We need one robot for this season's FRC game, built for our student team and driven by them. It shoots flying discs into goals and finishes by hanging from a bar. The discs are 280 mm across, 36 mm high and 180 g. Players post them down a slide at the field's edge, and the robot carries four, 0.72 kg in all. I'd like all four away within about 5 seconds, into a goal 2.6 m up from as far as 10 m. We'll want to change the launch angle between matches, anywhere from 15 to 30 degrees.

It runs indoors on carpet in matches of just over two minutes, with plenty of ramming. Give me at least 4 m/s across the field, and enough push to spin the wheels against another robot without tripping the 40 A motor breakers. The bar is 38 mm thick with its top 781 mm above the floor, and every wheel has to leave the floor. Size whatever holds us up there for 1,400 N, shared evenly left and right.

The rules: frame perimeter at bumper height no more than 2,845 mm, and 54.4 kg without battery and bumpers. Bumpers go all round, between 51 and 254 mm above the floor, made from 127 x 19 mm plywood with two 63.5 mm foam tubes under cloth. The battery is the league's 12 V, 18 Ah block, 181 x 76 x 167 mm, changed after each match. The league's controller, distribution board, radio and 120 A main breaker are compulsory too. If you use air, it's 8.3 bar stored and 4.1 bar working at most. We have a school workshop with printers, saws, a router, and a manual lathe and mill; nearby firms do welding, casting, laser cutting, bending, moulding and coating, and the robotics catalogues deliver in days.

## Design

**1. What the match asks of the machine**

I take 56 kg ready to play, or 549 N, and a tyre grip of 1.1 on carpet. Pushing until the wheels spin then needs 1.1 × 549 = 604 N. A disc leaving at 23 degrees from 0.52 m up needs about 16.4 m/s to reach 2.6 m at 10 m, ignoring lift. Hanging puts 700 N on each side.

**2. Six wheels in line, two gears**

- The wheels are 152.4 mm, 262 mm apart, on a 556 mm track. The front pair are omni wheels, so turning scrubs over 262 mm and not 524 mm. A middle wheel dropped by 3 mm would also turn easily, but the robot would rock by 3/262 each way, which moves the aim 115 mm up or down at 10 m.
- Each side has two CIM motors on a bought two-speed gearbox. High gear is 9.4 to 1 overall. At 4 m/s the motors turn 4,700 of their 5,300 rpm and still give about 120 N in all. At 40 A high gear pushes only 310 N, so one fast gear would trip the breakers.
- Low gear, 24 to 1, gives 2 × 0.9 × 0.7 N m × 24 = 30 N m a side at 40 A, or 794 N at the tyres. The wheels slip first.
- A small air cylinder shifts each dog with at least 104 N. Lugs of 40 degrees in pockets of 90 give the dog room to drop in.
- Grip can lift the front in a hard start. Two acetal skids under the rear rail, 16 mm off the floor, stop it at about 10 degrees.

**3. A stack of discs and a straight launcher**

- Four discs in a row would take 1,120 mm, and the frame is 732 mm long. They stack in a cut-down pail of 286 mm bore under a sloping polycarbonate chute. Nested, they stand 36 + 3 × 27 = 117 mm high.
- A half-turn launcher round one wheel needs 2 × (76 + 268) = 688 mm of width inside its wall. At this length the perimeter rule allows a frame of 690 mm, which leaves no room for the wall and the cage. A straight lane with two wheels on one side and a wall on the other fits.
- The gap from tyre to grip strip is 268 mm, so a 280 mm disc is squeezed by 12 mm.
- An air cylinder pulls the lowest disc forward with 264 mm² × 0.41 MPa = 108 N, to about 10 mm past its first touch with the tyre. A cycle uses about 0.3 l of free air. The 0.57 l tank gives 0.57 × (8.3 − 4.1) = 2.4 l, or eight cycles without the compressor.

**4. Launch wheels on their own shafts**

The tyre starts 48 mm above the motor's face, and a CIM shaft is 35.6 mm long. Each wheel therefore gets a hexagon shaft between two bearings, with a chain from its motor. The step from 18 to 16 teeth gives 5,960 rpm and 47.6 m/s at the tyre. A disc rolling along the wall gets half, 23.8 m/s less slip. Each motor gives its wheel 0.6 N m at 40 A and 1.5 N m at 100 A. A spinning tyre stores about 280 J. A disc at 20 m/s takes 36 J, and about 25 J more for its spin, so a shot costs the wheel about a tenth of its speed before slip. A fast motor on 13 V reaches 7,100 rpm; the wheels are rated at 8,000.

**5. An angle set with two bolts**

The deck pivots at the rear on 8 mm shoulder screws and is held in front by a drilled strut. A powered tilt would add a motor for something done between matches. Twelve strut holes at 19.05 mm, with a second pair of tapped holes in the muzzle frame offset by 11.5 mm, give the steps. A heel on each arm meets the crossbar at 14 degrees when the bolts are out. The clevises are 24.8 mm wide under a 25 mm shoulder, so the nut cannot pinch the legs.

**6. Hooks that ride up the bar**

- Air lifting at 4.1 bar would need 549/0.41 = 1,340 mm² of piston, over four cylinders of the pusher's size. Fixed hooks need none.
- The robot reverses at the bar. Each hook's underside slopes at 16 degrees, climbs the bar and drops over a lip. The climb is about 31 mm, or 17 J plus friction, against 87 J at low-gear speed.
- The seat is 759 mm high, so the robot hangs 22 mm up. The cage top, at 660 mm, passes under the bar.
- Each hook is two 3 mm plates on a 25.4 mm rail. Of the twelve holes along the rail the hook uses the foremost: further back, the nose would hang lower and the left rail's lever would grow.
- The cage has three posts; the left rear corner has none. If the rear tie carries nothing across, the left rail is a cantilever: 700 N × 238 mm = 167 N m at the post, and about 100 MPa at the rivet holes in the 25.4 mm tube with 3 mm walls. 6061-T6 yields at about 275 MPa.
- The post's foot has four steel rivets on each of two faces, good for 2 × 2,900 N × 56.7 mm = 329 N m before the outermost rivets reach their rating. At the top joint three down the post, over 29 mm, would be good for only 168 N m. So four run over 51 mm on two faces, good for 329 N m as at the foot. The four along the rail give 2 × 2,900 N × 52.6 mm = 305 N m, and are the weakest row.

**7. Making one**

- **Frame, cage and tower:** 6061 tube, sawn and drilled in jigs. Laser-cut gussets and steel rivets join it. Welding would soften the T6 tube at its most loaded corners.
- **Deck frames and arms:** 10 mm 6061 plate, laser cut, then drilled and tapped.
- **Wheel channels and wall:** 3 mm 5052, which takes the bends. Both bearing seats of a channel are sized in one jig after bending.
- **Clevises, hubs, shafts, sleeves:** milled or turned from bar and tube.
- **Chute, floor, guard, chain cover:** routed polycarbonate. The electronics board and guard frame are routed HDPE.
- **Bumpers:** mitred plywood and foam, stapled cloth, and twelve angle brackets that pass a blow into the rails.
- **Bought:** motors, gearboxes, wheels, bearings, chains, pail, air parts and electrics.

**8. Wires and tubes**

Main leads are 13 mm². Six 40 A branches feed six motor controllers. The main breaker's red button cuts all electric power. The pusher's air tubes cross to the deck near its pivot. The leads cross further forward and need slack for the whole range of angles. Clips hold the camera's leads on the wheel guard and the exit encoder's on the lower channel.

**9. Assembly and service**

1. Rivet the front posts to the outer rails on the bench, then rivet up the base.
2. Drop in the complete gearboxes.
3. Drop in each wheel with its sleeve, push the axle bolt through, close the chains and fit the braces.
4. Fit the compressor and electronics, then the rear tower.
5. Build the deck on the bench. The endless launch chains go over the bare hubs before the wheels. The chain cover follows from below once the muzzle frame is bolted on. Pin the deck and bolt the strut.
6. Add chute, cage, tank, radio and hooks; wire and pipe.
7. Fit the bumpers, then lift the battery in over the rear one. To change it, undo the strap's two screws and pull the plug.

For new launch tyres, the upper channel lifts off with its bearings.

**10. Check against the brief**

| Target | Verdict |
|---|---|
| Perimeter 2,845 mm | Met: 2,784 bare, about 2,808 over gussets and rivet heads |
| 54.4 kg without battery and bumpers | Met on estimate: about 44 kg; even 6 kg more would pass. To be weighed |
| Bumpers 51 to 254 mm up | Met: 53 to 184 over the end panels' welts. Boards that began at 51 would put the welts at 49 and the cloth at 50.5, so they begin at 55. The 2 mm left must cover tread wear, squash and build tolerance: measure it loaded, and raise the boards if it runs short |
| 4 m/s | Met by calculation at a full 12 V, with 120 N left for drag |
| Wheels spin before 40 A | Met up to a grip of 1.4. Four motors then draw about 120 A at grip 1.1, right at the main breaker's rating, and the compressor and launch motors add to it. Its trip curve has to show how long a push may last |
| 15 to 30 degrees | Met at both ends, in steps of up to 1.6 degrees |
| Four discs carried | Met: 117 mm nested, in the pail, though the fourth stands mostly above its 83 mm front rim and lies back against the rear wall. Feeding to be tested: a disc may settle leaning, and the fourth may stick at 30 degrees; the pail's rim or the chute's hole must then be recut |
| 2.6 m goal from 10 m | To be tested |
| Four discs in 5 s | To be tested |
| Loading from the slide | Open: the chute's rear edge is 542 mm up; we need the slide's height from you |
| Ramming | Not shown: bracket and rail loads in a 4 m/s hit have to be worked out |
| A match on one battery | Met by calculation: even 120 A throughout takes under 5 Ah. The 18 Ah are a 20-hour rating; at 120 A expect only about 7 |
| 1,400 N hanging | To be tested: the left top joint carries up to 167 N m of its 305, which leaves 138 for a swing |
| All wheels off the floor | Not shown: the nose-down lean leaves the front wheels about 7 mm, and the left post and rail may bend away up to 6 of them under 275 N. Work out the cage's give from the weighed balance; if too little is left, the hook seats must go lower |
| Bumper build, league battery and electrics, air limits | Met: all fitted, with air at 8.3 and 4.1 bar |

Known trade-offs: the drive chains run at fixed centres and are replaced when worn. The launch chains run at 10 m/s and want oil between matches. They can draw in a finger, so a removable cover on three screws closes the 36 mm between the lower channel and the floor; it comes off for oiling only with the red button pressed and the wheels at rest. At the front end, between the muzzle frame and the wheel guard, a finger can still reach in. At the rear, left of the pail, a hand can reach over the middle frame to the feed motor's chain, 14 mm ahead of it. Both gaps need guards before release, which aren't in the model yet; meanwhile hands stay out until the wheels rest.

design.py (build123d, millimetres) builds the pieces and their assembly, and ends with product, the parts list, where each made piece names the folder of its shop programs. Its other words: bodies: what moves as one, the first standing still; joins: how the copies of a body hold; joints: a tree, each at 0 in the pose drawn; stops: copies that meet at the end of a range; couples: gears, screws, belts and cables; rolls: how it runs on the floor; cables: drawn only; order: each copy with the way it comes from, and how far; show: about six seconds of the product at work; along: threaded on before the wire is fixed; limbs: a latch, tab or flap that bends as part of its piece; yearly: how many are made in a year; spec: the ratings, loads, sizes and flows of such a product; drives: what moves each axis; tools: tool points with their payload. Part 1 of 5:

FILE: design.py
"""A 2013 FRC robot with a six-wheel two-speed tank drive, a two-wheel disc launcher and two hanging hooks.

x runs to the right, y backward, z up. Discs are loaded from the back and leave to the front.
"""

import math
from collections import defaultdict, namedtuple
from contextlib import contextmanager

from build123d import *


# ---------------------------------------------------------------- stock
TUBE = 25.4
SMALL_TUBE = 19.05
THIN_WALL, THICK_WALL = 1.5, 3
SHEET, THICK_SHEET, PLATE = 2, 3, 10
RAIL_H = 50.8
RAIL_TUBE = {"type": "box", "w": TUBE, "h": RAIL_H, "wall": THICK_WALL, "r": 0}
CAGE_TUBE = {"type": "box", "w": TUBE, "h": TUBE, "wall": THICK_WALL, "r": 0}
THIN_TUBE = {"type": "box", "w": TUBE, "h": TUBE, "wall": THIN_WALL, "r": 0}
LIGHT_TUBE = {"type": "box", "w": SMALL_TUBE, "h": SMALL_TUBE, "wall": THIN_WALL, "r": 0}
POST_CHANNEL = {"type": "channel", "w": TUBE, "h": TUBE, "wall": THICK_WALL}
BRACKET_ANGLE = {"type": "angle", "w": 31.75, "h": 31.75, "wall": THICK_WALL}
BUMPER_ANGLE = {"type": "angle", "w": 31.75, "h": 50.8, "wall": 6.35}
AXLE_TUBE = {"type": "tube", "d": 15.875, "wall": 3}
END_ANGLE = {"type": "angle", "w": TUBE, "h": TUBE, "wall": THICK_WALL}
CLIP_ANGLE = {"type": "angle", "w": SMALL_TUBE, "h": SMALL_TUBE, "wall": THICK_WALL}

# ---------------------------------------------------------------- base frame
HALF_W, HALF_L = 330, 366
WHEEL_D, WHEEL_W = 152.4, 36
AXLE_Z = WHEEL_D / 2
RAIL_LOW, RAIL_TOP = AXLE_Z - RAIL_H / 2, AXLE_Z + RAIL_H / 2
BAY_IN, BAY_OUT, BAY_END = 210, HALF_W - TUBE, HALF_L - TUBE  # the wheel bays between the rails
INNER_X, OUTER_X, CROSS_Y = BAY_IN - TUBE / 2, HALF_W - TUBE / 2, HALF_L - TUBE / 2
PAN_RIVETS_Y, PAN_RIVETS_X = (110, BAY_END - TUBE / 2), (35, INNER_X, OUTER_X)
PAN_WINDOW, PAN_WINDOW_PITCH, PAN_WINDOW_Y = (100, 150), 120, (-160, 40)
CORNER_PLATE = [(0, 0), (185, 0), (185, TUBE), (145, TUBE), (145, 76), (120, 76), (120, 28), (TUBE, 28), (TUBE, 55), (0, 55)]
CORNER_RIVETS = {"cross": (TUBE / 2, 64, HALF_W - INNER_X, 172), "outer": (1.5 * TUBE,), "inner": (1.5 * TUBE, 64)}  # on both sides of each butt joint
SKID_X, SKID_W, SKID_CLEAR = 120, 20, 16  # they meet the floor when the front lifts by 10 degrees, and unload the wheels

# ---------------------------------------------------------------- wheels and chains
Chain = namedtuple("Chain", "pitch bush inside plate height tooth")
CHAIN_35 = Chain(9.525, 5.08, 4.78, 1.27, 9.0, 4.3)  # ANSI 35
CHAIN_25 = Chain(6.35, 3.3, 3.18, 0.76, 5.9, 2.8)  # ANSI 25
WHEEL_TEETH, OUTPUT_TEETH, FRONT_LINKS, DRIVE_LINKS = 27, 12, 82, 54
WHEEL_X = 260  # inner face
TREAD_T, TREAD_RIBS, WHEEL_SPOKES = 6, 60, 6
OMNI_ROLLERS, ROLLER_D, ROLLER_L = 9, 17, 36
HUB_BORE, HUB_CIRCLE, HUB_D, HUB_SINK = 28.575, 47.6, 62, 4  # FRC hub: 1-1/8 in bearing bore, six holes on 1-7/8 in
AXLE_D, AXLE_PITCH, AXLE_L = 9.525, 1.588, 114.3  # 3/8-16 x 4-1/2 in
AXLE_HOLE, HEAD_ACCESS, KEY_ACCESS, SOCKET_ACCESS = 10.2, 14, 16, 22  # heads and nuts bear inside the tubes, on the near wall
WHEEL_BEARING_W, WHEEL_BEARING_SUNK, INNER_RING_D = 7.94, 2.5, 18  # R8 bearing
AXLE_PLAY, AXLE_EDGE, COLLAR_BORE = 0.2, 1, 12.65  # play of the sleeve at each rail, and of the wheel on it; the collar is pressed on
SPROCKET_SPACER_T, SPIGOT_L, SPIGOT_BORE, SPIGOT_D, SPIGOT_EDGE = 10, 2, 20, 28.48, 0.4
ROW_PITCH = SPROCKET_SPACER_T + CHAIN_35.tooth
ROW_B = WHEEL_X - SPROCKET_SPACER_T - CHAIN_35.tooth / 2  # middle of the outer chain row
ROW_A = ROW_B - ROW_PITCH


def pitch_radius(chain, teeth):
    return chain.pitch / 2 / math.sin(math.pi / teeth)


def centres(chain, teeth_1, teeth_2, links):
    """Distance between two sprockets that a chain of so many links fits."""
    distance, step = links * chain.pitch / 4, pitch_radius(chain, teeth_1) - pitch_radius(chain, teeth_2)
    for _ in range(20):
        lean = math.asin(step / distance)
        distance = (links - (teeth_1 + teeth_2) / 2 - (teeth_1 - teeth_2) * lean / math.pi) * chain.pitch / 2 / math.cos(lean)
    return distance


WHEEL_PITCH = centres(CHAIN_35, WHEEL_TEETH, WHEEL_TEETH, FRONT_LINKS)
GEARBOX_Y = WHEEL_PITCH / 2
GEARBOX_RISE = math.sqrt(centres(CHAIN_35, OUTPUT_TEETH, WHEEL_TEETH, DRIVE_LINKS) ** 2 - GEARBOX_Y ** 2)
GEARBOX_Z = AXLE_Z + GEARBOX_RISE

# ---------------------------------------------------------------- motors, bearings, encoders, cylinders
MOTOR_D, MOTOR_L, MOTOR_CAP = 63.5, 110, 6  # CIM
MOTOR_PILOT, MOTOR_SCREWS, MOTOR_SHAFT, MOTOR_SHAFT_L = 19.05, 50.8, 8, 35.6  # CIM face: 3/4 in pilot, 10-32 screws on 2 in
MOTOR_SCREW = (4.83, 0.794, 12.7)  # 10-32 x 1/2 in
MOTOR_KEY, MOTOR_KEY_L, MOTOR_KEY_Z = 2, 12, 17
MOTOR_SCREW_HOLE, MOTOR_SLOT = 5.2, 8  # the launch motors slide so far to tighten their chains
MOTOR_LEAD = (14, 8)  # where the two leads leave the rear cap
SHAFT_D, HEX_BORE = 12.7, 12.75  # 1/2 in round and hexagon
JOURNAL_D, JOURNAL_EDGE = 12.68, 0.5
BEARING_SEAT, WHEEL_SEAT = 28.56, 28.53  # for a 1-1/8 in bearing, which a flange or shoulder locates: in metal, and in a plastic hub
PLUG_GRIP = 0.04  # by which plugs and modules are larger than their sockets
FLANGED_W, FLANGE_D, FLANGE_T, BALL_ROW = 7.94, 31.1, 1.57, (23, 3)  # FR8 bearing
ENCODER_D, ENCODER_T, ENCODER_EARS, ENCODER_EAR_T, ENCODER_BORE = 36, 7.5, 44, 3, 12.61  # its disc is pushed on
PIPE_PORT, SMALL_PORT = (9.73, 0.907, 6), (4.83, 0.794, 4)  # G1/8 and 10-32: diameter, pitch, length
AirCylinder = namedtuple("AirCylinder", "bore stroke cap cap_l dead nose rod thread port")  # thread: the rod's, from the shoulder, drawn in
SHIFT = AirCylinder(19.05, 12.7, 22, 12, 45, (15.875, 1.411, 10), (6.35, 0.907), (13, 25), SMALL_PORT)  # 5/8-18 nose, 1/4-28 rod
PUSH = AirCylinder(20, 100, 27, 16, 60, (22, 1.5, 20), (8, 1.25), (24, 44), PIPE_PORT)  # ISO 6432
PUSH_EYE, NOSE_NUT, JAM_NUT_H = (16, 8, 22), (32, 10), 4  # rear eye: width, hole, length; nut: flats, height

# ---------------------------------------------------------------- gearbox: x forward or back, y up, z outward from the robot's middle
MODULE = 1.27  # 20 DP gears
PINION_TEETH, FIRST_TEETH, HIGH_TEETH, LOW_TEETH = 12, 40, (28, 35), (15, 48)
PINION_HUB = (12.5, 2.8, 24)  # diameter; from and to, along the motor's shaft
CLUSTER_X = -MODULE * sum(HIGH_TEETH) / 2
MOTOR_Y = MODULE * (PINION_TEETH + FIRST_TEETH) / 2
GEARBOX_PLATE_T, GEARBOX_ROOM = 6.4, 46
GEARBOX_IN = BAY_IN - GEARBOX_ROOM
GEARBOX_OUTLINE = [(-80, -70, 8), (38, -70, 8), (38, 70, 8), (-80, 70, 8)]
GEARBOX_POSTS = [(x, y) for y in (62, -62) for x in (-72, 30)]
GEARBOX_BOLT_X = 30
GEAR_W, FIRST_Z, HIGH_Z = 7, 166.5, 174.5
DOG_D, DOG_W, DOG_LUG, DOG_LUGS, DOG_HEX = 30, 6, 5, 3, 15
LOW_Z = HIGH_Z + GEAR_W + DOG_W + SHIFT.stroke
LUG_ARC, POCKET_ARC, POCKET_PLAY = 40, 90, 0.2  # a lug has 50 degrees in which to drop in
SHIFTER_Z, SHIFTER_WEB, COUPLER_L = 107, 10, 20
OUTPUT_KEY, OUTPUT_KEY_L = 3.175, 14
CIRCLIP_T, CIRCLIP_D, CIRCLIP_GROOVE = 0.9, 15.2, (11.9, 1)  # for a 1/2 in shaft, one on each side of the sprocket
CIRCLIP_Z = (ROW_A - CHAIN_35.tooth / 2 - CIRCLIP_GROOVE[1], ROW_B + CHAIN_35.tooth / 2)  # where the grooves begin
BRACE_W, BRACE_Z, BRACE_KNEE, BRACE_SLOT, BRACE_RIVETS = 66, 208, 254, (58, 26), (320, 20)

# ---------------------------------------------------------------- cage and hooks
CAGE_TOP, POST_Y, LEFT_RAIL_END = 660, -175, 298
FRONT_TIE_Y, REAR_TIE_Y = -90, 268
GUSSET_LEG, GUSSET_RIVETS = 75, (36, 50.5, 65)
TOP_GUSSET_DROP, TOP_POST_RIVETS = 97, (36, 53, 70, 87)  # a long row down the post, since the left top rail is a cantilever
TOP_GUSSET = [(0, 0), (GUSSET_LEG, 0), (GUSSET_LEG, TUBE), (TUBE, TOP_GUSSET_DROP), (0, TOP_GUSSET_DROP)]
FOOT_GUSSET = [(0, -15), (10, -TUBE), (GUSSET_LEG, -TUBE), (GUSSET_LEG, 0), (TUBE, 70), (0, 70)]
FOOT_RIVETS = {"post": (30, 45, 60), "rail": (12, 37, 62)}
POST_FOOT, POST_RIVETS, POST_RAIL_ROWS, STRAP_RIVETS = 48, (10, 27, 44, 61), (TUBE / 2, 1.5 * TUBE), (-22, 22)
POST_GUSSET = [(0, -POST_FOOT), (GUSSET_LEG, -POST_FOOT), *FOOT_GUSSET[3:]]
POST_STRAP = [(-32, -POST_FOOT), (32, -POST_FOOT), (32, 0), (TUBE / 2, 34), (TUBE / 2, 70), (-TUBE / 2, 70), (-TUBE / 2, 34), (-32, 0)]
TIE_GUSSET = [(0, -30), (TUBE, -30), (GUSSET_LEG, -10), (GUSSET_LEG, 10), (TUBE, 70), (0, 70)]
TIE_RIVETS = {"rail": (-18, 20, 56), "tie": GUSSET_RIVETS}
HOOK_SEAT = (76, 99)  # neck and lip hold a 38 mm bar here; one whose top is 781 high lifts the robot by 22, and its lean lowers the front wheels by 15
HOOK_OUTLINE = [(-58, -TUBE, 3), (72, -TUBE, 3), (54, HOOK_SEAT[1], 4), (80, HOOK_SEAT[1], 6), (104, 89, 20), (362, 164, 30), (362, 228, 38), (-46, 228, 125)]
HOOK_WINDOW = [(104, 183), (203, 197), (199, 182), (262, 195), (254, 183), (312, 190), (223, 152), (222, 164), (164, 145), (166, 162), (106, 143)]
HOOK_CORE_BOLTS = [(3, 192), (3, 150), (-43, 68), (48, 67)]
HOOK_HEAD_BOLTS = [(168, 218), (302, 217), (312, 165), (231, 145), (152, 125)]
HOOK_CORE_LIMIT = [(-70, 0), (80, 0), (80, 40), (30, 140, 10), (30, 213), (-70, 213)]
HOOK_CORE_WINDOW = [(-28, 20, 10), (36, 20, 10), (24, 120, 10), (-28, 120, 10)]
HOOK_INSERT, HOOK_INSERT_T = [(96, 137, 3), (166, 139), (220, 148), (322, 188, 3), (322, 204, 3), (96, 204, 3)], 1.5
HOOK_HOLE_Y, HOOK_HOLES, HOOK_MOUNTS = -42, 12, (0, 2, 4)  # holes one tube's width apart
SPACER_D, SLEEVE_EDGE = 10, 0.3

# ---------------------------------------------------------------- rear tower and chute
TOWER_Y, CROSSBAR_LOW = 248, 175
CROSSBAR_TOP = CROSSBAR_LOW + TUBE
UPRIGHT_X = BAY_OUT - TUBE / 2
TOWER_GUSSET = [(0, -42), (TUBE, -42), (32, -15), (62, 0), (62, TUBE), (51, 70), (TUBE, 70), (0, TUBE)]
TOWER_RIVETS = {"stub": (-33, -12), "bar": (TUBE / 2, 31, 50), "upright": (40, 58)}
CHUTE_ANGLE, CHUTE_FRONT, CHUTE_T = 12, (30, 471), 5  # front edge: y and z of the upper face
CHUTE_OUTLINE = [(-30, 0, 8), (HALF_W, 0, 8), (HALF_W, 312, 4), (302, 312, 5), (302, 343, 4), (-BAY_OUT, 343, 8), (-BAY_OUT, 100, 8), (-75, 100, 10), (-30, 45, 10)]
CHUTE_HOLE_D, CHUTE_HOLE_Y, CHUTE_TUBE_HOLE = 300, (176, 186), (-165, 290, 52)  # the hole is a short slot: middles of its two ends
GROMMET_LIP, GROMMET_T = 4, 2
CHUTE_RAIL, CHUTE_SCREWS = (110, 310), (130, 195, 295)  # along the slope
CHUTE_GUSSET_LEG, CHUTE_GUSSET_RIVETS = 60, (22, 46)
GUIDE_X, GUIDE_SPAN, GUIDE_H, GUIDE_FOOT, GUIDE_T, GUIDE_LEAD, GUIDE_HOLES = 254, (135, 300), 38, 24, 1.5, 35, (175, 260)
GATE_X, GATE_Y, GATE_H, GATE_D, GATE_BRACKET = (-48, 286), 326, 46, 12.7, (28, 26)
GATE_BAR = {"type": "round", "d": GATE_D}
DEFLECTOR_X, DEFLECTOR, DEFLECTOR_T, DEFLECTOR_ANGLE, DEFLECTOR_SCREWS = 94, (38, 295), 1, 4, 10  # a leaf whose tip is 33 above the chute; it touches a disc only over the hole
DISC_STOP, DISC_STOP_T, DISC_STOP_SCREWS = (50, 47), 6, (12, 13)  # it halts a fast disc over the magazine; width and length; screws: from the middle, and from the chute's edge
LAMP_AT, LAMP_D, LAMP_THREAD = (284, 36), 43, (22, 1.5, 20)  # 22 mm panel lamp
RADIO, RADIO_AT, RADIO_TIES, TIE = (30, 112, 145), (240, 339), (-44, 46), (4.8, 1.2)

# ---------------------------------------------------------------- deck: x across, y down the slope from the strut, z square to the floor
DECK_ANGLE, DECK_RANGE = 23, (15, 30)
PIVOT_Z, PIVOT_ON_DECK, PIVOT_D = 228, (611, 94), 8
STRUT_X, STRUT_SPAN, STRUT_MITRE, STRUT_HOLES, STRUT_POST_OVER = -56, (-10.5, 256), 30, range(-5, 7), 14
STRUT_VERNIER = 11.5  # a second pair of tapped holes begins so far above the lower bolt; it gives 15 and 30 degrees
POST_BLOCK_H, POST_PIN, POST_GAP, HINGE_HOLE = 30, 20, 2, 6.1  # the post leans on a pin, so that the strut lies flat on the muzzle at every angle
POST_LEAN, STRUT_SWING, STRUT_CLEAR = (-1.6, 4.2), (-11.1, 31), 10  # degrees forward
MUZZLE_Y = SMALL_TUBE / 2
MUZZLE_BACK = MUZZLE_Y + PLATE
MUZZLE_X, MUZZLE_LOW, MUZZLE_H, MUZZLE_RIM = (-250, 298), 112, 101.6, 24  # the windows begin below the floor, so that no edge meets the disc
MUZZLE_WINDOWS = [(-222, -171), (-155, -112), (-45, 277)]
SEAM_X, SEAM = -167, 0.3  # the ends of the two long bars are engraved lines
MUZZLE_SEAMS = [[(SEAM_X, edge), (SEAM_X, rim), (MUZZLE_WINDOWS[1][0] + 2, rim)] for edge, rim in ((0, MUZZLE_RIM), (MUZZLE_H, MUZZLE_H - MUZZLE_RIM))]
MUZZLE_BARS = (MUZZLE_LOW + TUBE / 2, MUZZLE_LOW + MUZZLE_H - TUBE / 2)
FLOOR_TOP, FLOOR_T = MUZZLE_LOW + TUBE, 6
FLOOR_LOW = FLOOR_TOP - FLOOR_T
DISC_D, DISC_H, DISC_ROOM, DISC_X = 280, 36, 41, 103.5
LAUNCH_X, LAUNCH_Y = -100, {"exit": 127, "feed": 325}
MOTOR_TEETH, LAUNCH_TEETH, LAUNCH_LINKS = 18, 16, 44  # 5960 rpm at 12 V; 7100 with 13 V and a motor 10% fast, for wheels of 8000
LAUNCH_CHAIN_Z, SPROCKET_HUB = 117, (24, 12.6)
LAUNCH_CENTRES = centres(CHAIN_25, LAUNCH_TEETH, MOTOR_TEETH, LAUNCH_LINKS)
LAUNCH_WHEEL_Z, LAUNCH_WHEEL_W, LAUNCH_RIM_D, LAUNCH_WEB = 140, 35, 86, 8
LAUNCH_HUB = {"flange": 8, "pilot": 7}
LAUNCH_HUB["collar"] = LAUNCH_WHEEL_Z - LAUNCH_HUB["flange"] - LAUNCH_CHAIN_Z - CHAIN_25.tooth / 2  # it stands on the sprocket
LAUNCH_PILOT_D, SHAFT_SPACER_BORE, SHAFT_PLAY, SHAFT_OVER, HEX_EDGE = 28.55, 14.8, 0.3, 8, 1.5
BOX_X, BOX_LOW, BOX_HIGH, BOX_ENDS = (-167, -42), 92, 220, (519, 456)  # the channels' outer faces, the undersides of their webs, their rear ends
BOX_NEAR = BOX_X[1] - 8  # the lower channel's right face
SHAFT_SHOULDER = BOX_LOW + THICK_SHEET + FLANGE_T  # on the lower bearing; spacer, sprocket, hub and spacer fill the shaft from here to the upper one
LAUNCH_HEX_L = BOX_HIGH + SHAFT_OVER - SHAFT_SHOULDER
BOX_FLANGES = {"near": 78, "far": 76, "low tab": 120, "high": 247}
BOX_TAB_X, BOX_BOLT_Z, BOX_SIDE_Y, BOX_WALL_END, BOX_WINDOW = -88, (106, 234), 30, 402, 118
GUARD_Y, GUARD_GAP, GUARD_RIM, GUARD_SCREWS = (60, 456), 16, (12, 15), ((84, 388), (82.5, 239))  # rim of its frame: at the ends, and along the channels
LEAD_CLIP_AT, CLIP_BAND = (200, 84), (10, 1.2)
CHAIN_COVER_Y, CHAIN_COVER_NOTCH, CHAIN_COVER_SCREWS = (24, 444), (9, 92), (58, 250, 374)  # notch round the lead clip: half its width, and its top
CLAMP_X, CLAMP_T, BAR_SPAN, TAB_BOLTS = -103, 6, (94, 246), ((-147, 103), (-147, 234))
CLAMP_BAR, CLAMP_SPACER_D = {"type": "rect", "w": TUBE, "h": CLAMP_T}, 11
MID_Y, MID_X, MID_HORN, HORN_SCREWS = 446, (-165, 300), 200, (148, 190)
HORN_HOLES, MID_SPARES = (138, 163, 188), ((-60, 116), (226, 102))
TAB_SPARES = ((-127, 107), (-127, 232))  # small screws that close the holes for optional fittings
MID_LOW = BOX_LOW + THICK_SHEET
ARM_X, ARM_SCREWS, ARM_EYE, BUSH = (22, 246), (104, 122), 14, (10, 15, 1)  # bush: outside, flange, flange's thickness
REAR_BAR_Y, REAR_BAR_NOTCH = 560, (28, 100)
DECK_STOP, ARM_HEEL = 14, (32, 50, 14, 4)  # each arm's heel meets the crossbar at this angle: from and to below the pivot, width, relief above it
CLEVIS_SLOT, CLEVIS_OVER, CLEVIS_FLOOR, CLEVIS_EDGE, PIVOT_HOLE = 11.4, 12, 10.5, 0.5, 8.1
PIVOT_SHOULDER, PIVOT_THREAD, PIVOT_HEAD = 25, (6, 1, 11), (13, 5.5)  # ISO 7379
PIVOT_PLAY = 0.2  # the shoulder stands so far proud of the clevis, so that the nut tightens on it and leaves the legs free
CLEVIS_W = PIVOT_SHOULDER - PIVOT_PLAY  # over the legs
WALL_X, WALL_H, WALL_FOOT, WALL_FOOT_Y, WALL_SCREWS = 247, 51, 28, 52, (66, 250, 430)
GRIP_T, GRIP_SPAN = 3, (52, 420)
GUIDE_BAR, GUIDE_BAR_SPAN, GUIDE_BAR_SCREWS = {"type": "rect", "w": 22, "h": 10}, (48, 338), (66, 226, 322)
END_ANGLE_BOLT, END_ANGLE_SCREWS = 15.5, 10
BLOCK_BAR, FLOOR_BLOCK_X, FLOOR_BLOCK_L, FLOOR_BLOCK_SCREWS = {"type": "rect", "w": SMALL_TUBE, "h": SMALL_TUBE}, 18, 44, 14
FLOOR_OUTLINE = [(-45, MUZZLE_BACK, 3), (244, MUZZLE_BACK, 3), (244, 48, 4), (274, 48, 3), (274, 526, 10), (258, 546, 10), (258, 606, 10), (187, 606, 10),
        (147, 686, 10), (60, 686, 10), (20, 606, 10), (-45, 606, 10), (-45, 546, 10), (-66, 526, 8), (-66, 490, 8), (-45, 470, 10)]
FLOOR_SCREWS_X, COUNTERBORE = (50, 200), (10.5, 3.5)
MAGAZINE_Y, MAGAZINE_BORE, MAGAZINE_TOP, MAGAZINE_CUT, MAGAZINE_MOUTH = 480, 286, 385, 322, 10  # top's slant at the axis; the mouth begins behind the axis
MAGAZINE_SHOULDER = (-70, 245, 40)  # the rim dips here, so that a disc also drops in when the deck is steep: from the axis, height, radius
DISC_REST = 2.9  # the disc lies back against the wall
RIB_Z, RIB_W = (204, 221, 238), 6
CLIP_ANGLES, CLIP_L, CLIP_RIVET_Z = (10, 42, 138, 170), 20, 11
FLAP_ARC, FLAP_SPAN, FLAP_T, FLAP_RIVETS = 20, (22, 64), 3, (5, 55)  # above the floor; rivets: degrees from the middle, and height
FLAP_ROOT, FLAP_SWING = 48, 80  # it bends forward below its washers
SUNK_HEAD, SUNK_BELOW = (7.5, 1), 0.1  # a countersunk rivet's head, and how far it lies under the magazine's wall
PUSH_Z, PUSHER_W, PUSHER_FINGER, PUSHER_PLAY = 112, 20, 45, 0.8  # the nose nut turns clear of the floor
PUSHER_TOP = FLOOR_TOP + 18  # the rim of the second disc lies 27 above the floor
PUSHER_Y = MID_Y + PUSH.stroke + PUSH.thread[0] + JAM_NUT_H
PUSHER_BACK = 3  # the finger goes home so far behind the magazine's wall, so that the next disc drops in front of it
PUSHER_FACE = MAGAZINE_Y + MAGAZINE_BORE / 2 + PUSHER_BACK
CAMERA, CAMERA_Z = (44, 30, 105), 197

# ---------------------------------------------------------------- bumpers
BUMPER_GAP = BUMPER_ANGLE["wall"]  # the brackets fill it, so that a blow passes through them into the rail
BUMPER_LOW, BUMPER_H, BOARD_T, FOAM_BORE, CLOTH_T = 55, 127, 19, 20, 0.5  # the welts reach 2 lower than the boards
FOAM_D = BUMPER_H / 2
BUMPER_FLAPS, BUMPER_END_T, BUMPER_WELT = (64, 18), 2, 2
BUMPER_BRACKET_L, BUMPER_SCREWS = 48, (12, 38)  # screws: from a bracket's middle, and below its heel
BUMPER_BRACKETS = {"end": {-229: SHEET, 0: 0, 229: SHEET}, "side": {-286: 0, 0: 0, 286: 0}}  # along the rail, and the corner plate that lies under it
TEE_NUT, TEE_NUT_BARREL, TEE_NUT_HOLE = (19, 1.3, 12), 7.54, 7.5  # M6: flange, its thickness, height
STAPLES = (-320, -110, 110, 320)

# ---------------------------------------------------------------- electrics and air
BOARD_Y, EBOARD_T = (-280, 45), 6
EBOARD_TOP = RAIL_TOP + EBOARD_T
CRIO, CRIO_AT, CRIO_SLOTS, MODULE_BOX = (87, 178, 64), (148, -101), (-75, -50, -25, 0), (72, 22, 62)
SIDECAR, SIDECAR_AT = (150, 62, 22), (100, -308)
HEADER_X, HEADER_L, HEADERS = -26, 70, {"PWM": (12, 10), "input": (-12, 14), "switched": (-24, 10)}  # each row's y, and its three-pin columns
RIBBON_X, RIBBON_W, RIBBON_PLUG, RIBBON_NOSE = 142, 48, (62, 15, 16), (54, 8, 6)
RIBBON_BENDS = [(-318, 136, 20), (-222, 164, 30), (-197, 256, 8), (-176, 256, 8)]
PDB, PDB_AT, PDB_ROWS = (108, 178, 16), (-125, -165), (-54, -18, 18, 54)
TALON, TALON_X, TALON_Y, TALON_PITCH = (69, 48, 29), 20, -248, 52
RELAY, RELAY_AT, CONVERTER, CONVERTER_AT = (56, 38, 26), (-150, 14), (46, 32, 18), (-72, -8)
BREAKER, BREAKER_X = (74, 44, 30), -230
BATTERY, CLEAT_L, STRAP_W = (181, 76, 167), 60, 20
TERMINAL, TERMINAL_AT, STUD, BOOT_T, BOOT_HOLE, BOOT_GRIP = (12, 12, 8), (70, 22), (11, 10), 3, 8.2, 0.6  # a rubber boot is stretched over each
BATTERY_PLAY, BATTERY_PAD, PAD_SQUEEZE = 1.2, (STRAP_W, 60, 6), 2
PLUG, PLUG_NOSE, PLUG_SCREWS, PLUG_Z = (48, 37, 16), (15, 33, 12), 19, 345  # SB50
BATTERY_X = TUBE - BAY_IN + BATTERY[0] / 2 + BATTERY_PLAY  # between the left inner rail and a cleat
BATTERY_Y = TOWER_Y + TUBE / 2 + 2.6 + BATTERY[1] / 2
COMPRESSOR_AT, COMPRESSOR_FEET = (110, 298), (84, 56)
TANK_D, TANK_L, TANK_AT, TANK_CLIPS, TANK_CLIP_RIVET = 64, 262, (268, 331, 176), (250, 390), (17, 3.5)  # rivet: behind the axis, and the web under its head
MANIFOLD, MANIFOLD_AT, GALLERY = (110, 20, 26), (-210, 215), (8, 17)  # gallery: diameter and height
REGULATOR, REGULATOR_AT = (38, 38, 46), (-228, 150)
VALVES, VALVES_AT = (62, 96, 26), (-118, 168)


# ================================================================ sketching helpers
X, Y, Z = Vector(1, 0, 0), Vector(0, 1, 0), Vector(0, 0, 1)
UP = (Align.CENTER, Align.CENTER, Align.MIN)
DOWN = (Align.CENTER, Align.CENTER, Align.MAX)
CUT = Mode.SUBTRACT
SIDES = {"left": -1, "right": 1}


def at(origin, z=Z, x=None):
    return Location(Plane(origin=origin, z_dir=z, x_dir=x))


def polar(radius, degrees):
    return Vector(radius * math.cos(math.radians(degrees)), radius * math.sin(math.radians(degrees)))


def tan(degrees):
    return math.tan(math.radians(degrees))


DECK = Location((0, TOWER_Y, PIVOT_Z), (-DECK_ANGLE, 0, 0)) * Location((0, -PIVOT_ON_DECK[0], -PIVOT_ON_DECK[1]))
CHUTE = Location((0, *CHUTE_FRONT), (CHUTE_ANGLE, 0, 0))


def corner_arc(before, corner, after, radius):
    """Start, middle, end and centre of the arc that rounds a corner."""
    a, b = (before - corner).normalized(), (after - corner).normalized()
    half, inward = math.radians(a.get_angle(b)) / 2, (a + b).normalized()
    centre = corner + inward * (radius / math.sin(half))
    return corner + a * (radius / math.tan(half)), centre - inward * radius, corner + b * (radius / math.tan(half)), centre


def closed(runs):
    """A face from a ring of points and three-point arcs, joined by straight lines."""
    edges = []
    for run, following in zip(runs, runs[1:] + runs[:1]):
        if len(run) == 3:
            edges.append(Edge.make_three_point_arc(*run))
        if (run[-1] - following[0]).length > 1e-6:
            edges.append(Edge.make_line(run[-1], following[0]))
    face = Face(Wire(edges))
    return face if face.normal_at().Z > 0 else -face


def outline(points, radius=0):
    """A polygon of corners (x, y) or (x, y, radius)."""
    p = [Vector(q[0], q[1]) for q in map(tuple, points)]
    radii = [q[2] if isinstance(q, tuple) and len(q) > 2 else radius for q in points]
    return closed([corner_arc(p[k - 1], p[k], p[(k + 1) % len(p)], r)[:3] if r else (p[k],) for k, r in enumerate(radii)])


def bent(points, thickness):
    """Section of a bent sheet about its middle line; a corner's third number is its inside radius, else one thickness."""
    p, faces = [Vector(q[0], q[1]) for q in points], []
    for side in (thickness / 2, -thickness / 2):
        runs = [(p[0] + Z.cross(p[1] - p[0]).normalized() * side,)]
        for k in range(1, len(p) - 1):
            *arc, centre = corner_arc(p[k - 1], p[k], p[k + 1], (points[k][2] if len(points[k]) > 2 else thickness) + thickness / 2)
            turn = math.copysign(1, (p[k] - p[k - 1]).cross(p[k + 1] - p[k]).Z)
            runs.append(tuple(q + (centre - q).normalized() * side * turn for q in arc))
        faces.append(runs + [(p[-1] + Z.cross(p[-1] - p[-2]).normalized() * side,)])
    return closed(faces[0] + [run[::-1] for run in faces[1][::-1]])


def stock(section):
    """Sketch of a bar, tube, angle or channel."""
    with BuildSketch() as sketch:
        kind, wall = section["type"], section.get("wall")
        if kind in ("round", "tube"):
            Circle(section["d"] / 2)
            if wall:
                Circle(section["d"] / 2 - wall, mode=CUT)
        elif kind == "angle":
            Rectangle(section["w"], wall, align=Align.MIN)
            Rectangle(wall, section["h"], align=Align.MIN)
        elif kind == "channel":
            Rectangle(section["w"], section["h"], align=(Align.CENTER, Align.MIN))
            with Locations((0, wall)):
                Rectangle(section["w"] - 2 * wall, section["h"], align=(Align.CENTER, Align.MIN), mode=CUT)
        else:
            Rectangle(section["w"], section["h"])
            if wall:
                Rectangle(section["w"] - 2 * wall, section["h"] - 2 * wall, mode=CUT)
    return sketch.sketch


def hexagon(across_flats):
    return outline([polar(across_flats / math.sqrt(3), 60 * k) for k in range(6)])


def gear(teeth, shift=0.0, angle=0):
    """Sketch of a 20 degree involute gear, with a tooth at that angle."""
    pitch = MODULE * teeth / 2
    base, tip, root = pitch * math.cos(math.radians(20)), pitch + MODULE * (1 + shift), pitch - MODULE * (1.25 - shift)
    involute = lambda r: math.sqrt(max(r * r / base ** 2 - 1, 0)) - math.acos(min(base / r, 1))
    half = lambda r: math.degrees((MODULE * (math.pi / 2 + 2 * shift * tan(20)) - 0.1) / (2 * pitch) + involute(pitch) - involute(r))
    low, runs = max(base, root), []
    for middle in (angle + 360 * k / teeth for k in range(teeth)):
        flank = lambda way: tuple(polar(r, middle + way * half(r)) for r in (low, (low + tip) / 2, tip))
        runs += [(polar(root, middle - half(low)),), flank(-1), flank(1)[::-1], (polar(root, middle + half(low)),)]
    return closed(runs)


def meshing(angle, teeth, toward, other):
    """Angle of a tooth of the other gear, which lies in that direction."""
    return toward + 180 - 180 / other - (angle - toward) * teeth / other


def sprocket(chain, teeth):
    """Sketch of a sprocket, with a seat on +x."""
    radius, runs = pitch_radius(chain, teeth), []
    for seat in (360 * k / teeth for k in range(teeth)):
        runs.append(tuple(polar(radius, seat) + polar(chain.bush / 2 + 0.08, seat + a) for a in (240, 180, 120)))
        runs += [(polar(radius + 0.24 * chain.pitch, seat + share * 360 / teeth),) for share in (0.43, 0.57)]
    return closed(runs)


def chain_run(chain, teeth_1, teeth_2, links, seat):
    """Pins of a chain from a sprocket at the origin, with a seat at that angle, to one on +x; and the angle of a seat of the second."""
    distance, r1, r2 = centres(chain, teeth_1, teeth_2, links), pitch_radius(chain, teeth_1), pitch_radius(chain, teeth_2)
    lean = math.degrees(math.asin((r1 - r2) / distance))
    run, wrap = polar(distance, lean).X / chain.pitch, teeth_2 * (0.5 - lean / 180)
    phase, pins = (90 - lean - seat) * teeth_1 / 360 % 1, []
    for s in (phase + k for k in range(links)):
        if s < run:
            pins.append(polar(r1, 90 - lean) + polar(s * chain.pitch, -lean))
        elif s < run + wrap:
            pins.append(X * distance + polar(r2, 90 - lean - (s - run) * 360 / teeth_2))
        elif s < 2 * run + wrap:
            pins.append(X * distance + polar(r2, lean - 90) - polar((s - run - wrap) * chain.pitch, lean))
        else:
            pins.append(polar(r1, lean - 90 - (s - 2 * run - wrap) * 360 / teeth_1))
    return pins, (90 - lean - (phase - run) * 360 / teeth_2) % (360 / teeth_2)


# ================================================================ holes: each lies where a fastener of the build sequence passes
Bore = namedtuple("Bore", "seat d start end pitch sink blind")  # depths are below the seat; pitch: tapped; sink: countersink's diameter
HOLES = defaultdict(list)


def cutter(bore):
    r, profile = bore.d / 2, [(0, -bore.start)]
    profile += [(bore.sink / 2, 0), (r, r - bore.sink / 2)] if bore.sink else [(r, -bore.start)]
    profile += [(r, -bore.end)]
    if bore.blind:  # the drill goes on below the thread, and ends in its point
        core, depth = r - bore.pitch / 2, bore.end + 2 * bore.pitch
        profile += [(core, -bore.end), (core, -depth)] * bool(bore.pitch) + [(0, -depth - core / tan(59))]
    else:
        profile += [(0, -bore.end)]
    return bore.seat * Solid.revolve(Plane.XZ * outline(profile), 360, Axis.Z)


def drill(piece):
    """Cuts the piece's fastener holes in the part that is being built."""
    if HOLES[piece]:
        add([cutter(bore) for bore in HOLES[piece]], mode=CUT)


def sawn(piece, section, length):
    with BuildPart() as part:
        extrude(stock(section), amount=length)
        drill(piece)
    return part.part


def flat(piece, points, thickness, radius=0):
    with BuildPart() as part:
        extrude(outline(points, radius), amount=thickness)
        drill(piece)
    return part.part


def turned(profile):
    with BuildPart() as part:
        revolve(Plane.XZ * outline(profile), axis=Axis.Z)
    return part.part


def sleeve(outside, bore, length, edge=SLEEVE_EDGE):
    with BuildPart() as part:
        Cylinder(outside / 2, length, align=UP)
        chamfer(part.edges().filter_by(GeomType.CIRCLE), edge)
        Hole(bore / 2)
    return part.part


# ================================================================ made pieces: base
def make_belly_pan():
    with BuildPart() as pan:
        with BuildSketch():
            RectangleRounded(2 * HALF_W, 2 * HALF_L, 3)
            with GridLocations(BAY_IN + BAY_OUT, 0, 2, 1):
                RectangleRounded(BAY_OUT - BAY_IN, 2 * BAY_END, 4, mode=CUT)
            with Locations(*((0, y) for y in PAN_WINDOW_Y)), GridLocations(PAN_WINDOW_PITCH, 0, 3, 1):
                RectangleRounded(*PAN_WINDOW, 12, mode=CUT)
        extrude(amount=SHEET)
        drill("Belly pan")
    return pan.part


def make_front_rail():
    return sawn("Front rail", RAIL_TUBE, 2 * HALF_W)


def make_rear_rail():
    return sawn("Rear rail", RAIL_TUBE, 2 * HALF_W)


def make_left_inner_rail():
    return sawn("Left inner rail", RAIL_TUBE, 2 * BAY_END)


def make_right_inner_rail():
    return sawn("Right inner rail", RAIL_TUBE, 2 * BAY_END)


def make_left_outer_rail():
    return sawn("Left outer rail", RAIL_TUBE, 2 * BAY_END)


def make_right_outer_rail():
    return sawn("Right outer rail", RAIL_TUBE, 2 * BAY_END)


def make_corner_plate():
    return flat("Corner plate", CORNER_PLATE, SHEET, 2)


def make_skid():
    height = RAIL_LOW - SHEET - SKID_CLEAR
    return flat("Skid", [(-TUBE / 2, 0), (-TUBE / 2, -height, 10), (TUBE / 2, -height, 10), (TUBE / 2, 0)], SKID_W)


AXLE_SLEEVE_L = BAY_OUT - BAY_IN - 2 * AXLE_PLAY
AXLE_SHOULDER = WHEEL_X + WHEEL_BEARING_SUNK - BAY_IN - AXLE_PLAY
COLLAR_L = BAY_OUT - WHEEL_X - WHEEL_W - 2 * AXLE_PLAY


def make_axle_sleeve():  # it carries both bearings of a wheel, and stays in them when the axle bolt is out
    with BuildPart() as axle:
        Cylinder(AXLE_TUBE["d"] / 2, AXLE_SHOULDER, align=UP)
        chamfer(axle.edges().group_by(Axis.Z)[0], AXLE_EDGE)
        Cylinder(JOURNAL_D / 2, AXLE_SLEEVE_L, align=UP)
        chamfer(axle.edges().group_by(Axis.Z)[-1], JOURNAL_EDGE)
        Hole(AXLE_TUBE["d"] / 2 - AXLE_TUBE["wall"])
    return axle.part


def make_outer_axle_spacer():
    return sleeve(INNER_RING_D, COLLAR_BORE, COLLAR_L, JOURNAL_EDGE)


def make_sprocket_spacer():
    with BuildPart() as spacer:
        Cylinder(HUB_D / 2, SPROCKET_SPACER_T, align=UP)
        with Locations((0, 0, SPROCKET_SPACER_T / 2)):
            Cylinder(SPIGOT_D / 2, SPROCKET_SPACER_T + 2 * SPIGOT_L)  # spigots for wheel and sprocket
        ends = spacer.edges().filter_by(GeomType.CIRCLE).group_by(Axis.Z)
        chamfer(ends[0] + ends[-1], SPIGOT_EDGE)
        Hole(SPIGOT_BORE / 2)
        drill("Sprocket spacer")
    return spacer.part


def make_gearbox_brace():
    face, top, half = BAY_IN + GEARBOX_PLATE_T, GEARBOX_OUTLINE[2][1], SHEET / 2
    knee, heel = Vector(BRACE_KNEE - face, BRACE_Z - GEARBOX_Z), Vector(BAY_OUT + 2 - face, RAIL_TOP + half - GEARBOX_Z)
    side = Plane(origin=(BRACE_W / 2, 0, 0), x_dir=Z, z_dir=-X)
    with BuildPart() as brace:
        extrude(side * bent([(half, top), (half, knee.Y), (knee.X, knee.Y), (heel.X, heel.Y), (HALF_W - face, heel.Y)], SHEET), amount=BRACE_W, dir=-X)
        ear, low = GEARBOX_OUTLINE[0][0], knee.Y + 8
        extrude(outline([(ear, low, 8), (BRACE_W / 2, low), (GEARBOX_OUTLINE[1][0], low + 8), (GEARBOX_OUTLINE[1][0], top, 6), (ear, top, 8)]), amount=SHEET)
        middle, slope = (knee + heel) / 2, (heel - knee).normalized()
        with BuildSketch(Plane(origin=(0, middle.Y, middle.X), x_dir=(0, slope.Y, slope.X), z_dir=(0, slope.X, -slope.Y))):
            SlotOverall(*BRACE_SLOT)
        extrude(amount=SHEET, both=True, mode=CUT)
        drill("Gearbox brace")
    return brace.part


def make_electronics_board():
    with BuildPart() as board:
        extrude(outline([(-BAY_IN, BOARD_Y[0]), (BAY_IN, BOARD_Y[0]), (BAY_IN, BOARD_Y[1]), (-BAY_IN, BOARD_Y[1])], 5), amount=EBOARD_T)
        drill("Electronics board")
    return board.part


def make_battery_cleat():
    return sawn("Battery cleat", CLIP_ANGLE, CLEAT_L)


STRAP_TOP = BATTERY[2] + BATTERY_PAD[2] - PAD_SQUEEZE


def make_battery_strap():
    half = SHEET / 2
    side, top = BATTERY[1] / 2 + BATTERY_PLAY + half, STRAP_TOP + half
    bar, rail = CROSSBAR_TOP + half - RAIL_LOW, RAIL_H + half
    with BuildPart() as strap:
        line = [(TOWER_Y - TUBE / 2 - BATTERY_Y, bar), (-side, bar), (-side, top), (side, top), (side, rail), (HALF_L - BATTERY_Y, rail)]
        extrude(Plane.YZ * bent(line, SHEET), amount=STRAP_W / 2, both=True)
        drill("Battery strap")
    return strap.part


# ================================================================ made pieces: cage and hooks
def make_front_post():
    return sawn("Front post", CAGE_TUBE, CAGE_TOP - TUBE - RAIL_TOP)


def make_rear_post():
    return sawn("Rear post", CAGE_TUBE, CAGE_TOP - TUBE - RAIL_TOP - SHEET)


def make_left_top_rail():
    return sawn("Left top rail", CAGE_TUBE, LEFT_RAIL_END - POST_Y)


def make_right_top_rail():
    return sawn("Right top rail", CAGE_TUBE, HALF_L - POST_Y)


def make_front_tie():
    return sawn("Front tie", LIGHT_TUBE, 2 * BAY_OUT)


def make_rear_tie():
    return sawn("Rear tie", CAGE_TUBE, 2 * BAY_OUT)


def make_top_gusset():
    return flat("Top gusset", TOP_GUSSET, SHEET, 1.5)


def make_foot_gusset():
    return flat("Foot gusset", FOOT_GUSSET, SHEET, 1.5)


def make_post_gusset():
    return flat("Post gusset", POST_GUSSET, SHEET, 1.5)


def make_post_strap():
    return flat("Post strap", POST_STRAP, THICK_SHEET, 1.5)


def make_tank_rest():
    return sawn("Tank rest", BRACKET_ANGLE, TUBE)


def make_tie_gusset():
    return flat("Tie gusset", TIE_GUSSET, SHEET, 1.5)


def make_hook_plate():
    with BuildPart() as plate:
        extrude(outline(HOOK_OUTLINE), amount=THICK_SHEET)
        extrude(outline(HOOK_WINDOW, 0.5), amount=THICK_SHEET, mode=CUT)
        drill("Hook plate")
    return plate.part


def make_hook_core():
    with BuildPart() as core:
        with BuildSketch():
            add(outline(HOOK_OUTLINE))
            add(outline(HOOK_CORE_LIMIT), mode=Mode.INTERSECT)
            add(outline(HOOK_CORE_WINDOW), mode=CUT)
        extrude(amount=TUBE)
        drill("Hook core")
    return core.part


def make_hook_insert():
    return flat("Hook insert", HOOK_INSERT, HOOK_INSERT_T)


def make_hook_spacer():
    return sleeve(SPACER_D, CLEARANCE[5], TUBE)


# ================================================================ made pieces: tower and chute
UPRIGHT_TOP = CHUTE_FRONT[1] + (TOWER_Y - CHUTE_FRONT[0]) * tan(CHUTE_ANGLE) - (CHUTE_T + TUBE) / polar(1, CHUTE_ANGLE).X


def make_stub():
    return sawn("Stub", CAGE_TUBE, CROSSBAR_LOW - RAIL_TOP)


def make_crossbar():
    return sawn("Crossbar", CAGE_TUBE, 2 * HALF_W)


def make_upright():
    with BuildPart() as upright:
        extrude(stock(THIN_TUBE), amount=UPRIGHT_TOP - CROSSBAR_TOP + TUBE)
        split(bisect_by=Plane(Location((0, 0, UPRIGHT_TOP - CROSSBAR_TOP), (CHUTE_ANGLE, 0, 0))), keep=Keep.BOTTOM)
        drill("Upright")
    return upright.part


def make_tower_gusset():
    return flat("Tower gusset", TOWER_GUSSET, SHEET, 2)


def make_clevis():
    height = PIVOT_Z + CLEVIS_OVER - CROSSBAR_TOP
    with BuildPart() as clevis:
        Box(TUBE, TUBE, height, align=UP)
        with Locations((0, 0, CLEVIS_FLOOR)):
            Box(CLEVIS_SLOT, TUBE, height, align=UP, mode=CUT)
            with GridLocations(CLEVIS_W + TUBE, 0, 2, 1):
                Box(TUBE, TUBE, height, align=UP, mode=CUT)
        mouth = clevis.edges().filter_by(Axis.Y).group_by(Axis.Z)[-1].filter_by_position(Axis.X, -CLEVIS_SLOT, CLEVIS_SLOT)
        chamfer(mouth, CLEVIS_EDGE)
        drill("Clevis")
    return clevis.part


def make_chute_rail():
    return sawn("Chute rail", THIN_TUBE, CHUTE_RAIL[1] - CHUTE_RAIL[0])


def make_chute_gusset():
    along, across = polar(1, CHUTE_ANGLE), polar(TUBE, CHUTE_ANGLE + 90)
    front = along * (-TUBE / 2 - across.X) / along.X + across
    return flat("Chute gusset", [(-TUBE / 2, -CHUTE_GUSSET_LEG), (TUBE / 2, -CHUTE_GUSSET_LEG), along * CHUTE_GUSSET_LEG, along * CHUTE_GUSSET_LEG + across,
            front], SHEET, 2)


def make_chute():
    with BuildPart() as chute:
        extrude(outline(CHUTE_OUTLINE), amount=CHUTE_T)
        with BuildSketch(), Locations((DISC_X, sum(CHUTE_HOLE_Y) / 2)):
            SlotCenterToCenter(CHUTE_HOLE_Y[1] - CHUTE_HOLE_Y[0], CHUTE_HOLE_D, rotation=90)
        extrude(amount=CHUTE_T, mode=CUT)
        with Locations(CHUTE_TUBE_HOLE[:2]):
            Hole(CHUTE_TUBE_HOLE[2] / 2)  # for air tubes and leads
        drill("Chute")
    return chute.part


def make_disc_stop():  # clear
    half, length = DISC_STOP[0] / 2, DISC_STOP[1]
    return flat("Disc stop", [(-half, 0), (half, 0), (half, length), (-half, length)], DISC_STOP_T, 4)


def make_chute_guide():
    half, length = GUIDE_T / 2, GUIDE_SPAN[1] - GUIDE_SPAN[0]
    with BuildPart() as guide:
        extrude(Plane.XZ * bent([(half, GUIDE_H), (half, half), (GUIDE_FOOT, half)], GUIDE_T), amount=length, dir=Y)
        for end, way in ((0, 1), (length, -1)):
            extrude(Plane.YZ * outline([(end, 10), (end + way * GUIDE_LEAD, GUIDE_H), (end, GUIDE_H)]), amount=GUIDE_T, dir=X, mode=CUT)
        drill("Chute guide")
    return guide.part


def make_gate_bracket():
    half = GUIDE_T / 2
    with BuildPart() as bracket:
        extrude(Plane.XZ * bent([(-half, GATE_H + 12), (-half, half), (-GATE_BRACKET[1], half)], GUIDE_T), amount=GATE_BRACKET[0] / 2, both=True)
        fillet(bracket.edges().filter_by(Axis.X).group_by(Axis.Z)[-1], 8)
        drill("Gate bracket")
    return bracket.part


def make_gate_rod():
    return sawn("Gate rod", GATE_BAR, GATE_X[1] - GATE_X[0] - 2 * GUIDE_T)


def make_deflector():
    half = DEFLECTOR[0] / 2
    return flat("Deflector", [(-half, 12 - DEFLECTOR[1]), (half, 12 - DEFLECTOR[1]), (half, 12), (-half, 12)], DEFLECTOR_T, 3)


# ================================================================ made pieces: deck
def make_strut_post():
    return sawn("Strut post", POST_CHANNEL, DECK.position.Z + STRUT_POST_OVER - RAIL_TOP - POST_GAP)


def make_post_block():
    return sawn("Post block", BLOCK_BAR, POST_BLOCK_H)


def make_strut():
    with BuildPart() as strut:
        extrude(Plane.XY.offset(STRUT_SPAN[1]) * stock(BLOCK_BAR), amount=STRUT_SPAN[0] - STRUT_SPAN[1] - SMALL_TUBE)
        split(bisect_by=Plane(Location((0, 0, STRUT_SPAN[0]), (-STRUT_MITRE, 0, 0))))
        drill("Strut")
    return strut.part


def make_muzzle():
    with BuildPart() as muzzle:
        with BuildSketch():
            add(outline([(MUZZLE_X[0], 0), (MUZZLE_X[1], 0), (MUZZLE_X[1], MUZZLE_H), (MUZZLE_X[0], MUZZLE_H)], 3))
            for left, right in MUZZLE_WINDOWS:
                with Locations(((left + right) / 2, MUZZLE_H / 2)):
                    RectangleRounded(right - left, MUZZLE_H - 2 * MUZZLE_RIM, 2, mode=CUT)
        extrude(amount=PLATE)
        with BuildSketch(Plane.XY.offset(PLATE)):
            for seam in MUZZLE_SEAMS:
                for (x0, y0), (x1, y1) in zip(seam, seam[1:]):
                    with Locations(((x0 + x1) / 2, (y0 + y1) / 2)):
                        Rectangle(abs(x1 - x0) + SEAM, abs(y1 - y0) + SEAM)
        extrude(amount=-SEAM, mode=CUT)
        drill("Muzzle")
    return muzzle.part


def make_clamp_bar():
    return sawn("Clamp bar", CLAMP_BAR, BAR_SPAN[1] - BAR_SPAN[0])


def make_clamp_spacer():
    return sleeve(CLAMP_SPACER_D, CLEARANCE[6], PLATE)

def channel_flange(edge, inward, height):
    """Section of a flange on a web that lies from 0 to one thickness: its outer face at edge, its tip at height."""
    half = THICK_SHEET / 2
    return bent([(edge + inward * 3 * THICK_SHEET, half), (edge + inward * half, half), (edge + inward * half, height)], THICK_SHEET)


def channel_web(near, rear):
    """Web of a wheel channel between its bends, with the bearing seats. x is measured from the wheels, y from the muzzle's back."""
    bend = 2 * THICK_SHEET
    with BuildSketch() as web:
        add(outline([(BOX_X[0] + bend - LAUNCH_X, bend), (near - bend - LAUNCH_X, bend), *((x - LAUNCH_X, y - MUZZLE_BACK) for x, y in rear)]))
        with Locations(*((0, y - MUZZLE_BACK) for y in LAUNCH_Y.values())):
            Circle(BEARING_SEAT / 2, mode=CUT)
    return web.sketch


def make_lower_channel():
    bend, start, near = 2 * THICK_SHEET, BOX_SIDE_Y - MUZZLE_BACK, BOX_NEAR
    with BuildPart() as channel:
        extrude(channel_web(near, [(near - bend, BOX_ENDS[0]), (LAUNCH_X, BOX_ENDS[0]), (BOX_X[0] + bend, BOX_ENDS[1] + 8)]), amount=THICK_SHEET)
        extrude(Plane.XZ.offset(-start) * channel_flange(near - LAUNCH_X, -1, BOX_FLANGES["near"] - BOX_LOW), amount=BOX_ENDS[0] - BOX_SIDE_Y, dir=Y)
        extrude(Plane.XZ.offset(-start) * channel_flange(BOX_X[0] - LAUNCH_X, 1, BOX_FLANGES["far"] - BOX_LOW), amount=MID_Y - BOX_SIDE_Y, dir=Y)
        extrude(Plane.YZ.offset(BOX_X[0] + bend - LAUNCH_X) * channel_flange(0, 1, BOX_FLANGES["low tab"] - BOX_LOW), amount=BOX_TAB_X - BOX_X[0] - bend, dir=X)
        with BuildSketch(), Locations(*((0, y + LAUNCH_CENTRES - MUZZLE_BACK) for y in LAUNCH_Y.values())):
            SlotCenterToCenter(MOTOR_SLOT, MOTOR_PILOT + 0.5, rotation=90)
            with GridLocations(MOTOR_SCREWS, 0, 2, 1):
                SlotCenterToCenter(MOTOR_SLOT, MOTOR_SCREW_HOLE, rotation=90)
        extrude(amount=THICK_SHEET, mode=CUT)
        drill("Lower channel")
    return channel.part


def make_upper_channel():
    bend, start, step = 2 * THICK_SHEET, BOX_SIDE_Y - MUZZLE_BACK, BOX_X[1] - 30
    with BuildPart() as channel:
        extrude(channel_web(BOX_X[1], [(BOX_X[1] - bend, BOX_WALL_END), (step, BOX_ENDS[1]), (BOX_X[0] + bend, BOX_ENDS[1])]), amount=THICK_SHEET)
        extrude(Plane.XZ.offset(-start) * channel_flange(BOX_X[1] - LAUNCH_X, -1, FLOOR_TOP + 1.6 - BOX_HIGH), amount=BOX_WALL_END - BOX_SIDE_Y, dir=Y)  # the disc's left wall
        extrude(Plane.XZ.offset(-start) * channel_flange(BOX_X[0] - LAUNCH_X, 1, BOX_FLANGES["high"] - BOX_HIGH), amount=BOX_WALL_END - BOX_SIDE_Y, dir=Y)
        extrude(Plane.YZ.offset(BOX_X[0] + bend + 4 - LAUNCH_X) * channel_flange(0, 1, BOX_FLANGES["high"] - BOX_HIGH), amount=BOX_TAB_X - BOX_X[0] - bend - 4, dir=X)
        with BuildSketch(Plane.YZ.offset(BOX_X[1] - LAUNCH_X)):
            with Locations(*((y - MUZZLE_BACK, FLOOR_TOP - BOX_HIGH) for y in LAUNCH_Y.values())):
                RectangleRounded(BOX_WINDOW, 2 * DISC_ROOM - 2, 3)  # the tyres reach through here
        extrude(amount=-THICK_SHEET, mode=CUT)
        drill("Upper channel")
    return channel.part


def guard_outline(ends=0, sides=0):
    front, back, low, high = GUARD_Y[0] + ends, GUARD_Y[1] - ends, BOX_FLANGES["far"] + sides, BOX_FLANGES["high"] - sides
    return [(front, low), (back, low), (back, high), (front, high)]


def make_wheel_guard():
    return flat("Wheel guard", guard_outline(), THICK_SHEET, 6)


def make_guard_frame():  # it holds the guard off the tyres, and closes the gap all round
    with BuildPart() as frame:
        with BuildSketch():
            add(outline(guard_outline(), 6))
            add(outline(guard_outline(*GUARD_RIM), 6), mode=CUT)
        extrude(amount=GUARD_GAP)
        drill("Guard frame")
    return frame.part


def make_chain_cover():  # it closes the gap between the lower channel and the floor, and comes off for oiling
    (front, back), (half, notch), clip = CHAIN_COVER_Y, CHAIN_COVER_NOTCH, LEAD_CLIP_AT[0]
    low, top = BOX_FLANGES["near"] + 1, FLOOR_LOW - 1
    return flat("Chain cover", [(front, low), (clip - half, low), (clip - half, notch), (clip + half, notch), (clip + half, low), (back, low), (back, top),
            (front, top)], THICK_SHEET, 2)


def make_middle_frame():
    floor, top, horn = FLOOR_LOW - MID_LOW, BOX_HIGH - MID_LOW, MID_HORN - MID_LOW
    left, right = MID_X
    return flat("Middle frame", [(left, 0, 2), (right, 0, 3), (right, horn, 3), (right - TUBE, horn, 3), (right - TUBE, floor, 0.5), (left + 45, floor, 5),
            (left + 45, top, 2), (left, top, 2)], PLATE)


def make_horn_angle():
    return sawn("Horn angle", CLIP_ANGLE, MID_HORN - FLOOR_LOW)


def make_pivot_arm():
    start = MID_Y + PLATE
    eye = Vector(PIVOT_ON_DECK[0] - start, PIVOT_ON_DECK[1] - MID_LOW)
    top, foot, width, relief = ARM_HEEL
    face = -TUBE / 2  # the crossbar's, from the pivot
    heel = [eye + Vector(p).rotate(Axis.Z, DECK_STOP) for p in ((face - width, -foot), (face, -foot), (face, -top), (face - relief, relief - top))]
    with BuildPart() as arm:
        with BuildSketch():
            add(outline([(0, 0), (heel[0].X - 2 * width, 0, 10), (heel[0].X, heel[0].Y, 4), (heel[1].X, heel[1].Y, 2), *heel[2:],
                    (heel[3].X - relief, eye.Y - ARM_EYE, 5), (eye.X + ARM_EYE, eye.Y - ARM_EYE, 12), (eye.X + ARM_EYE, FLOOR_LOW - MID_LOW, 12), (0, FLOOR_LOW - MID_LOW)]))
        extrude(amount=PLATE)
        drill("Pivot arm")
    return arm.part


def make_rear_bar():
    length, height = ARM_X[1] - ARM_X[0] - PLATE, FLOOR_LOW - MID_LOW + 6
    middle, half, low = DISC_X - ARM_X[0] - PLATE / 2, REAR_BAR_NOTCH[0] / 2, REAR_BAR_NOTCH[1] - FLOOR_LOW + height
    return flat("Rear bar", [(0, 0), (length, 0), (length, height), (middle + half, height), (middle + half, low, 4), (middle - half, low, 4),
            (middle - half, height), (0, height)], PLATE)


def make_floor():
    with BuildPart() as floor:
        with BuildSketch():
            add(outline(FLOOR_OUTLINE))
            with Locations((DISC_X, PUSHER_FACE + (PUSHER_FINGER - PUSH.stroke) / 2)):
                RectangleRounded(PUSHER_W + 2 * PUSHER_PLAY, PUSH.stroke + PUSHER_FINGER + 10, 4, mode=CUT)  # keeps the pusher upright
        extrude(amount=FLOOR_T)
        drill("Floor")
    return floor.part


def make_floor_block():
    return sawn("Floor block", BLOCK_BAR, FLOOR_BLOCK_L)


def make_wall():
    half = THICK_SHEET / 2
    with BuildPart() as wall:
        extrude(Plane.XZ.offset(-WALL_FOOT_Y) * bent([(half, WALL_H), (half, half), (WALL_FOOT, half)], THICK_SHEET), amount=MID_Y - WALL_FOOT_Y, dir=Y)
        extrude(Plane.YZ * outline([(MUZZLE_BACK + 0.5, 2 * THICK_SHEET, 2), (WALL_FOOT_Y, 2 * THICK_SHEET), (WALL_FOOT_Y, WALL_H),
                (MUZZLE_BACK + 0.5, WALL_H, 2)]), amount=THICK_SHEET)
        drill("Wall")
    return wall.part


def make_end_angle():
    return sawn("End angle", END_ANGLE, MUZZLE_H)


def make_camera_angle():
    return sawn("Camera angle", END_ANGLE, MUZZLE_H)


def make_grip_strip():
    return flat("Grip strip", [(0, 0), (GRIP_SPAN[1] - GRIP_SPAN[0], 0), (GRIP_SPAN[1] - GRIP_SPAN[0], DISC_H + 2), (0, DISC_H + 2)], GRIP_T, 1)


def make_top_guide():
    return sawn("Top guide", GUIDE_BAR, GUIDE_BAR_SPAN[1] - GUIDE_BAR_SPAN[0])


def make_launch_shaft():  # hexagon, with a journal for an FR8 bearing and the encoder at its foot
    journal, corners = SHAFT_SHOULDER - BOX_LOW + ENCODER_T + 1, SHAFT_D / math.sqrt(3)
    with BuildPart() as shaft:
        extrude(hexagon(SHAFT_D), amount=LAUNCH_HEX_L)
        lead_in = [(0, 0), (corners + 1, 0), (corners + 1, LAUNCH_HEX_L - HEX_EDGE - 1), (corners - HEX_EDGE, LAUNCH_HEX_L), (0, LAUNCH_HEX_L)]
        revolve(Plane.XZ * outline(lead_in), axis=Axis.Z, mode=Mode.INTERSECT)
        Cylinder(JOURNAL_D / 2, journal, align=DOWN)
        chamfer(shaft.edges().group_by(Axis.Z)[0], JOURNAL_EDGE)
    return shaft.part
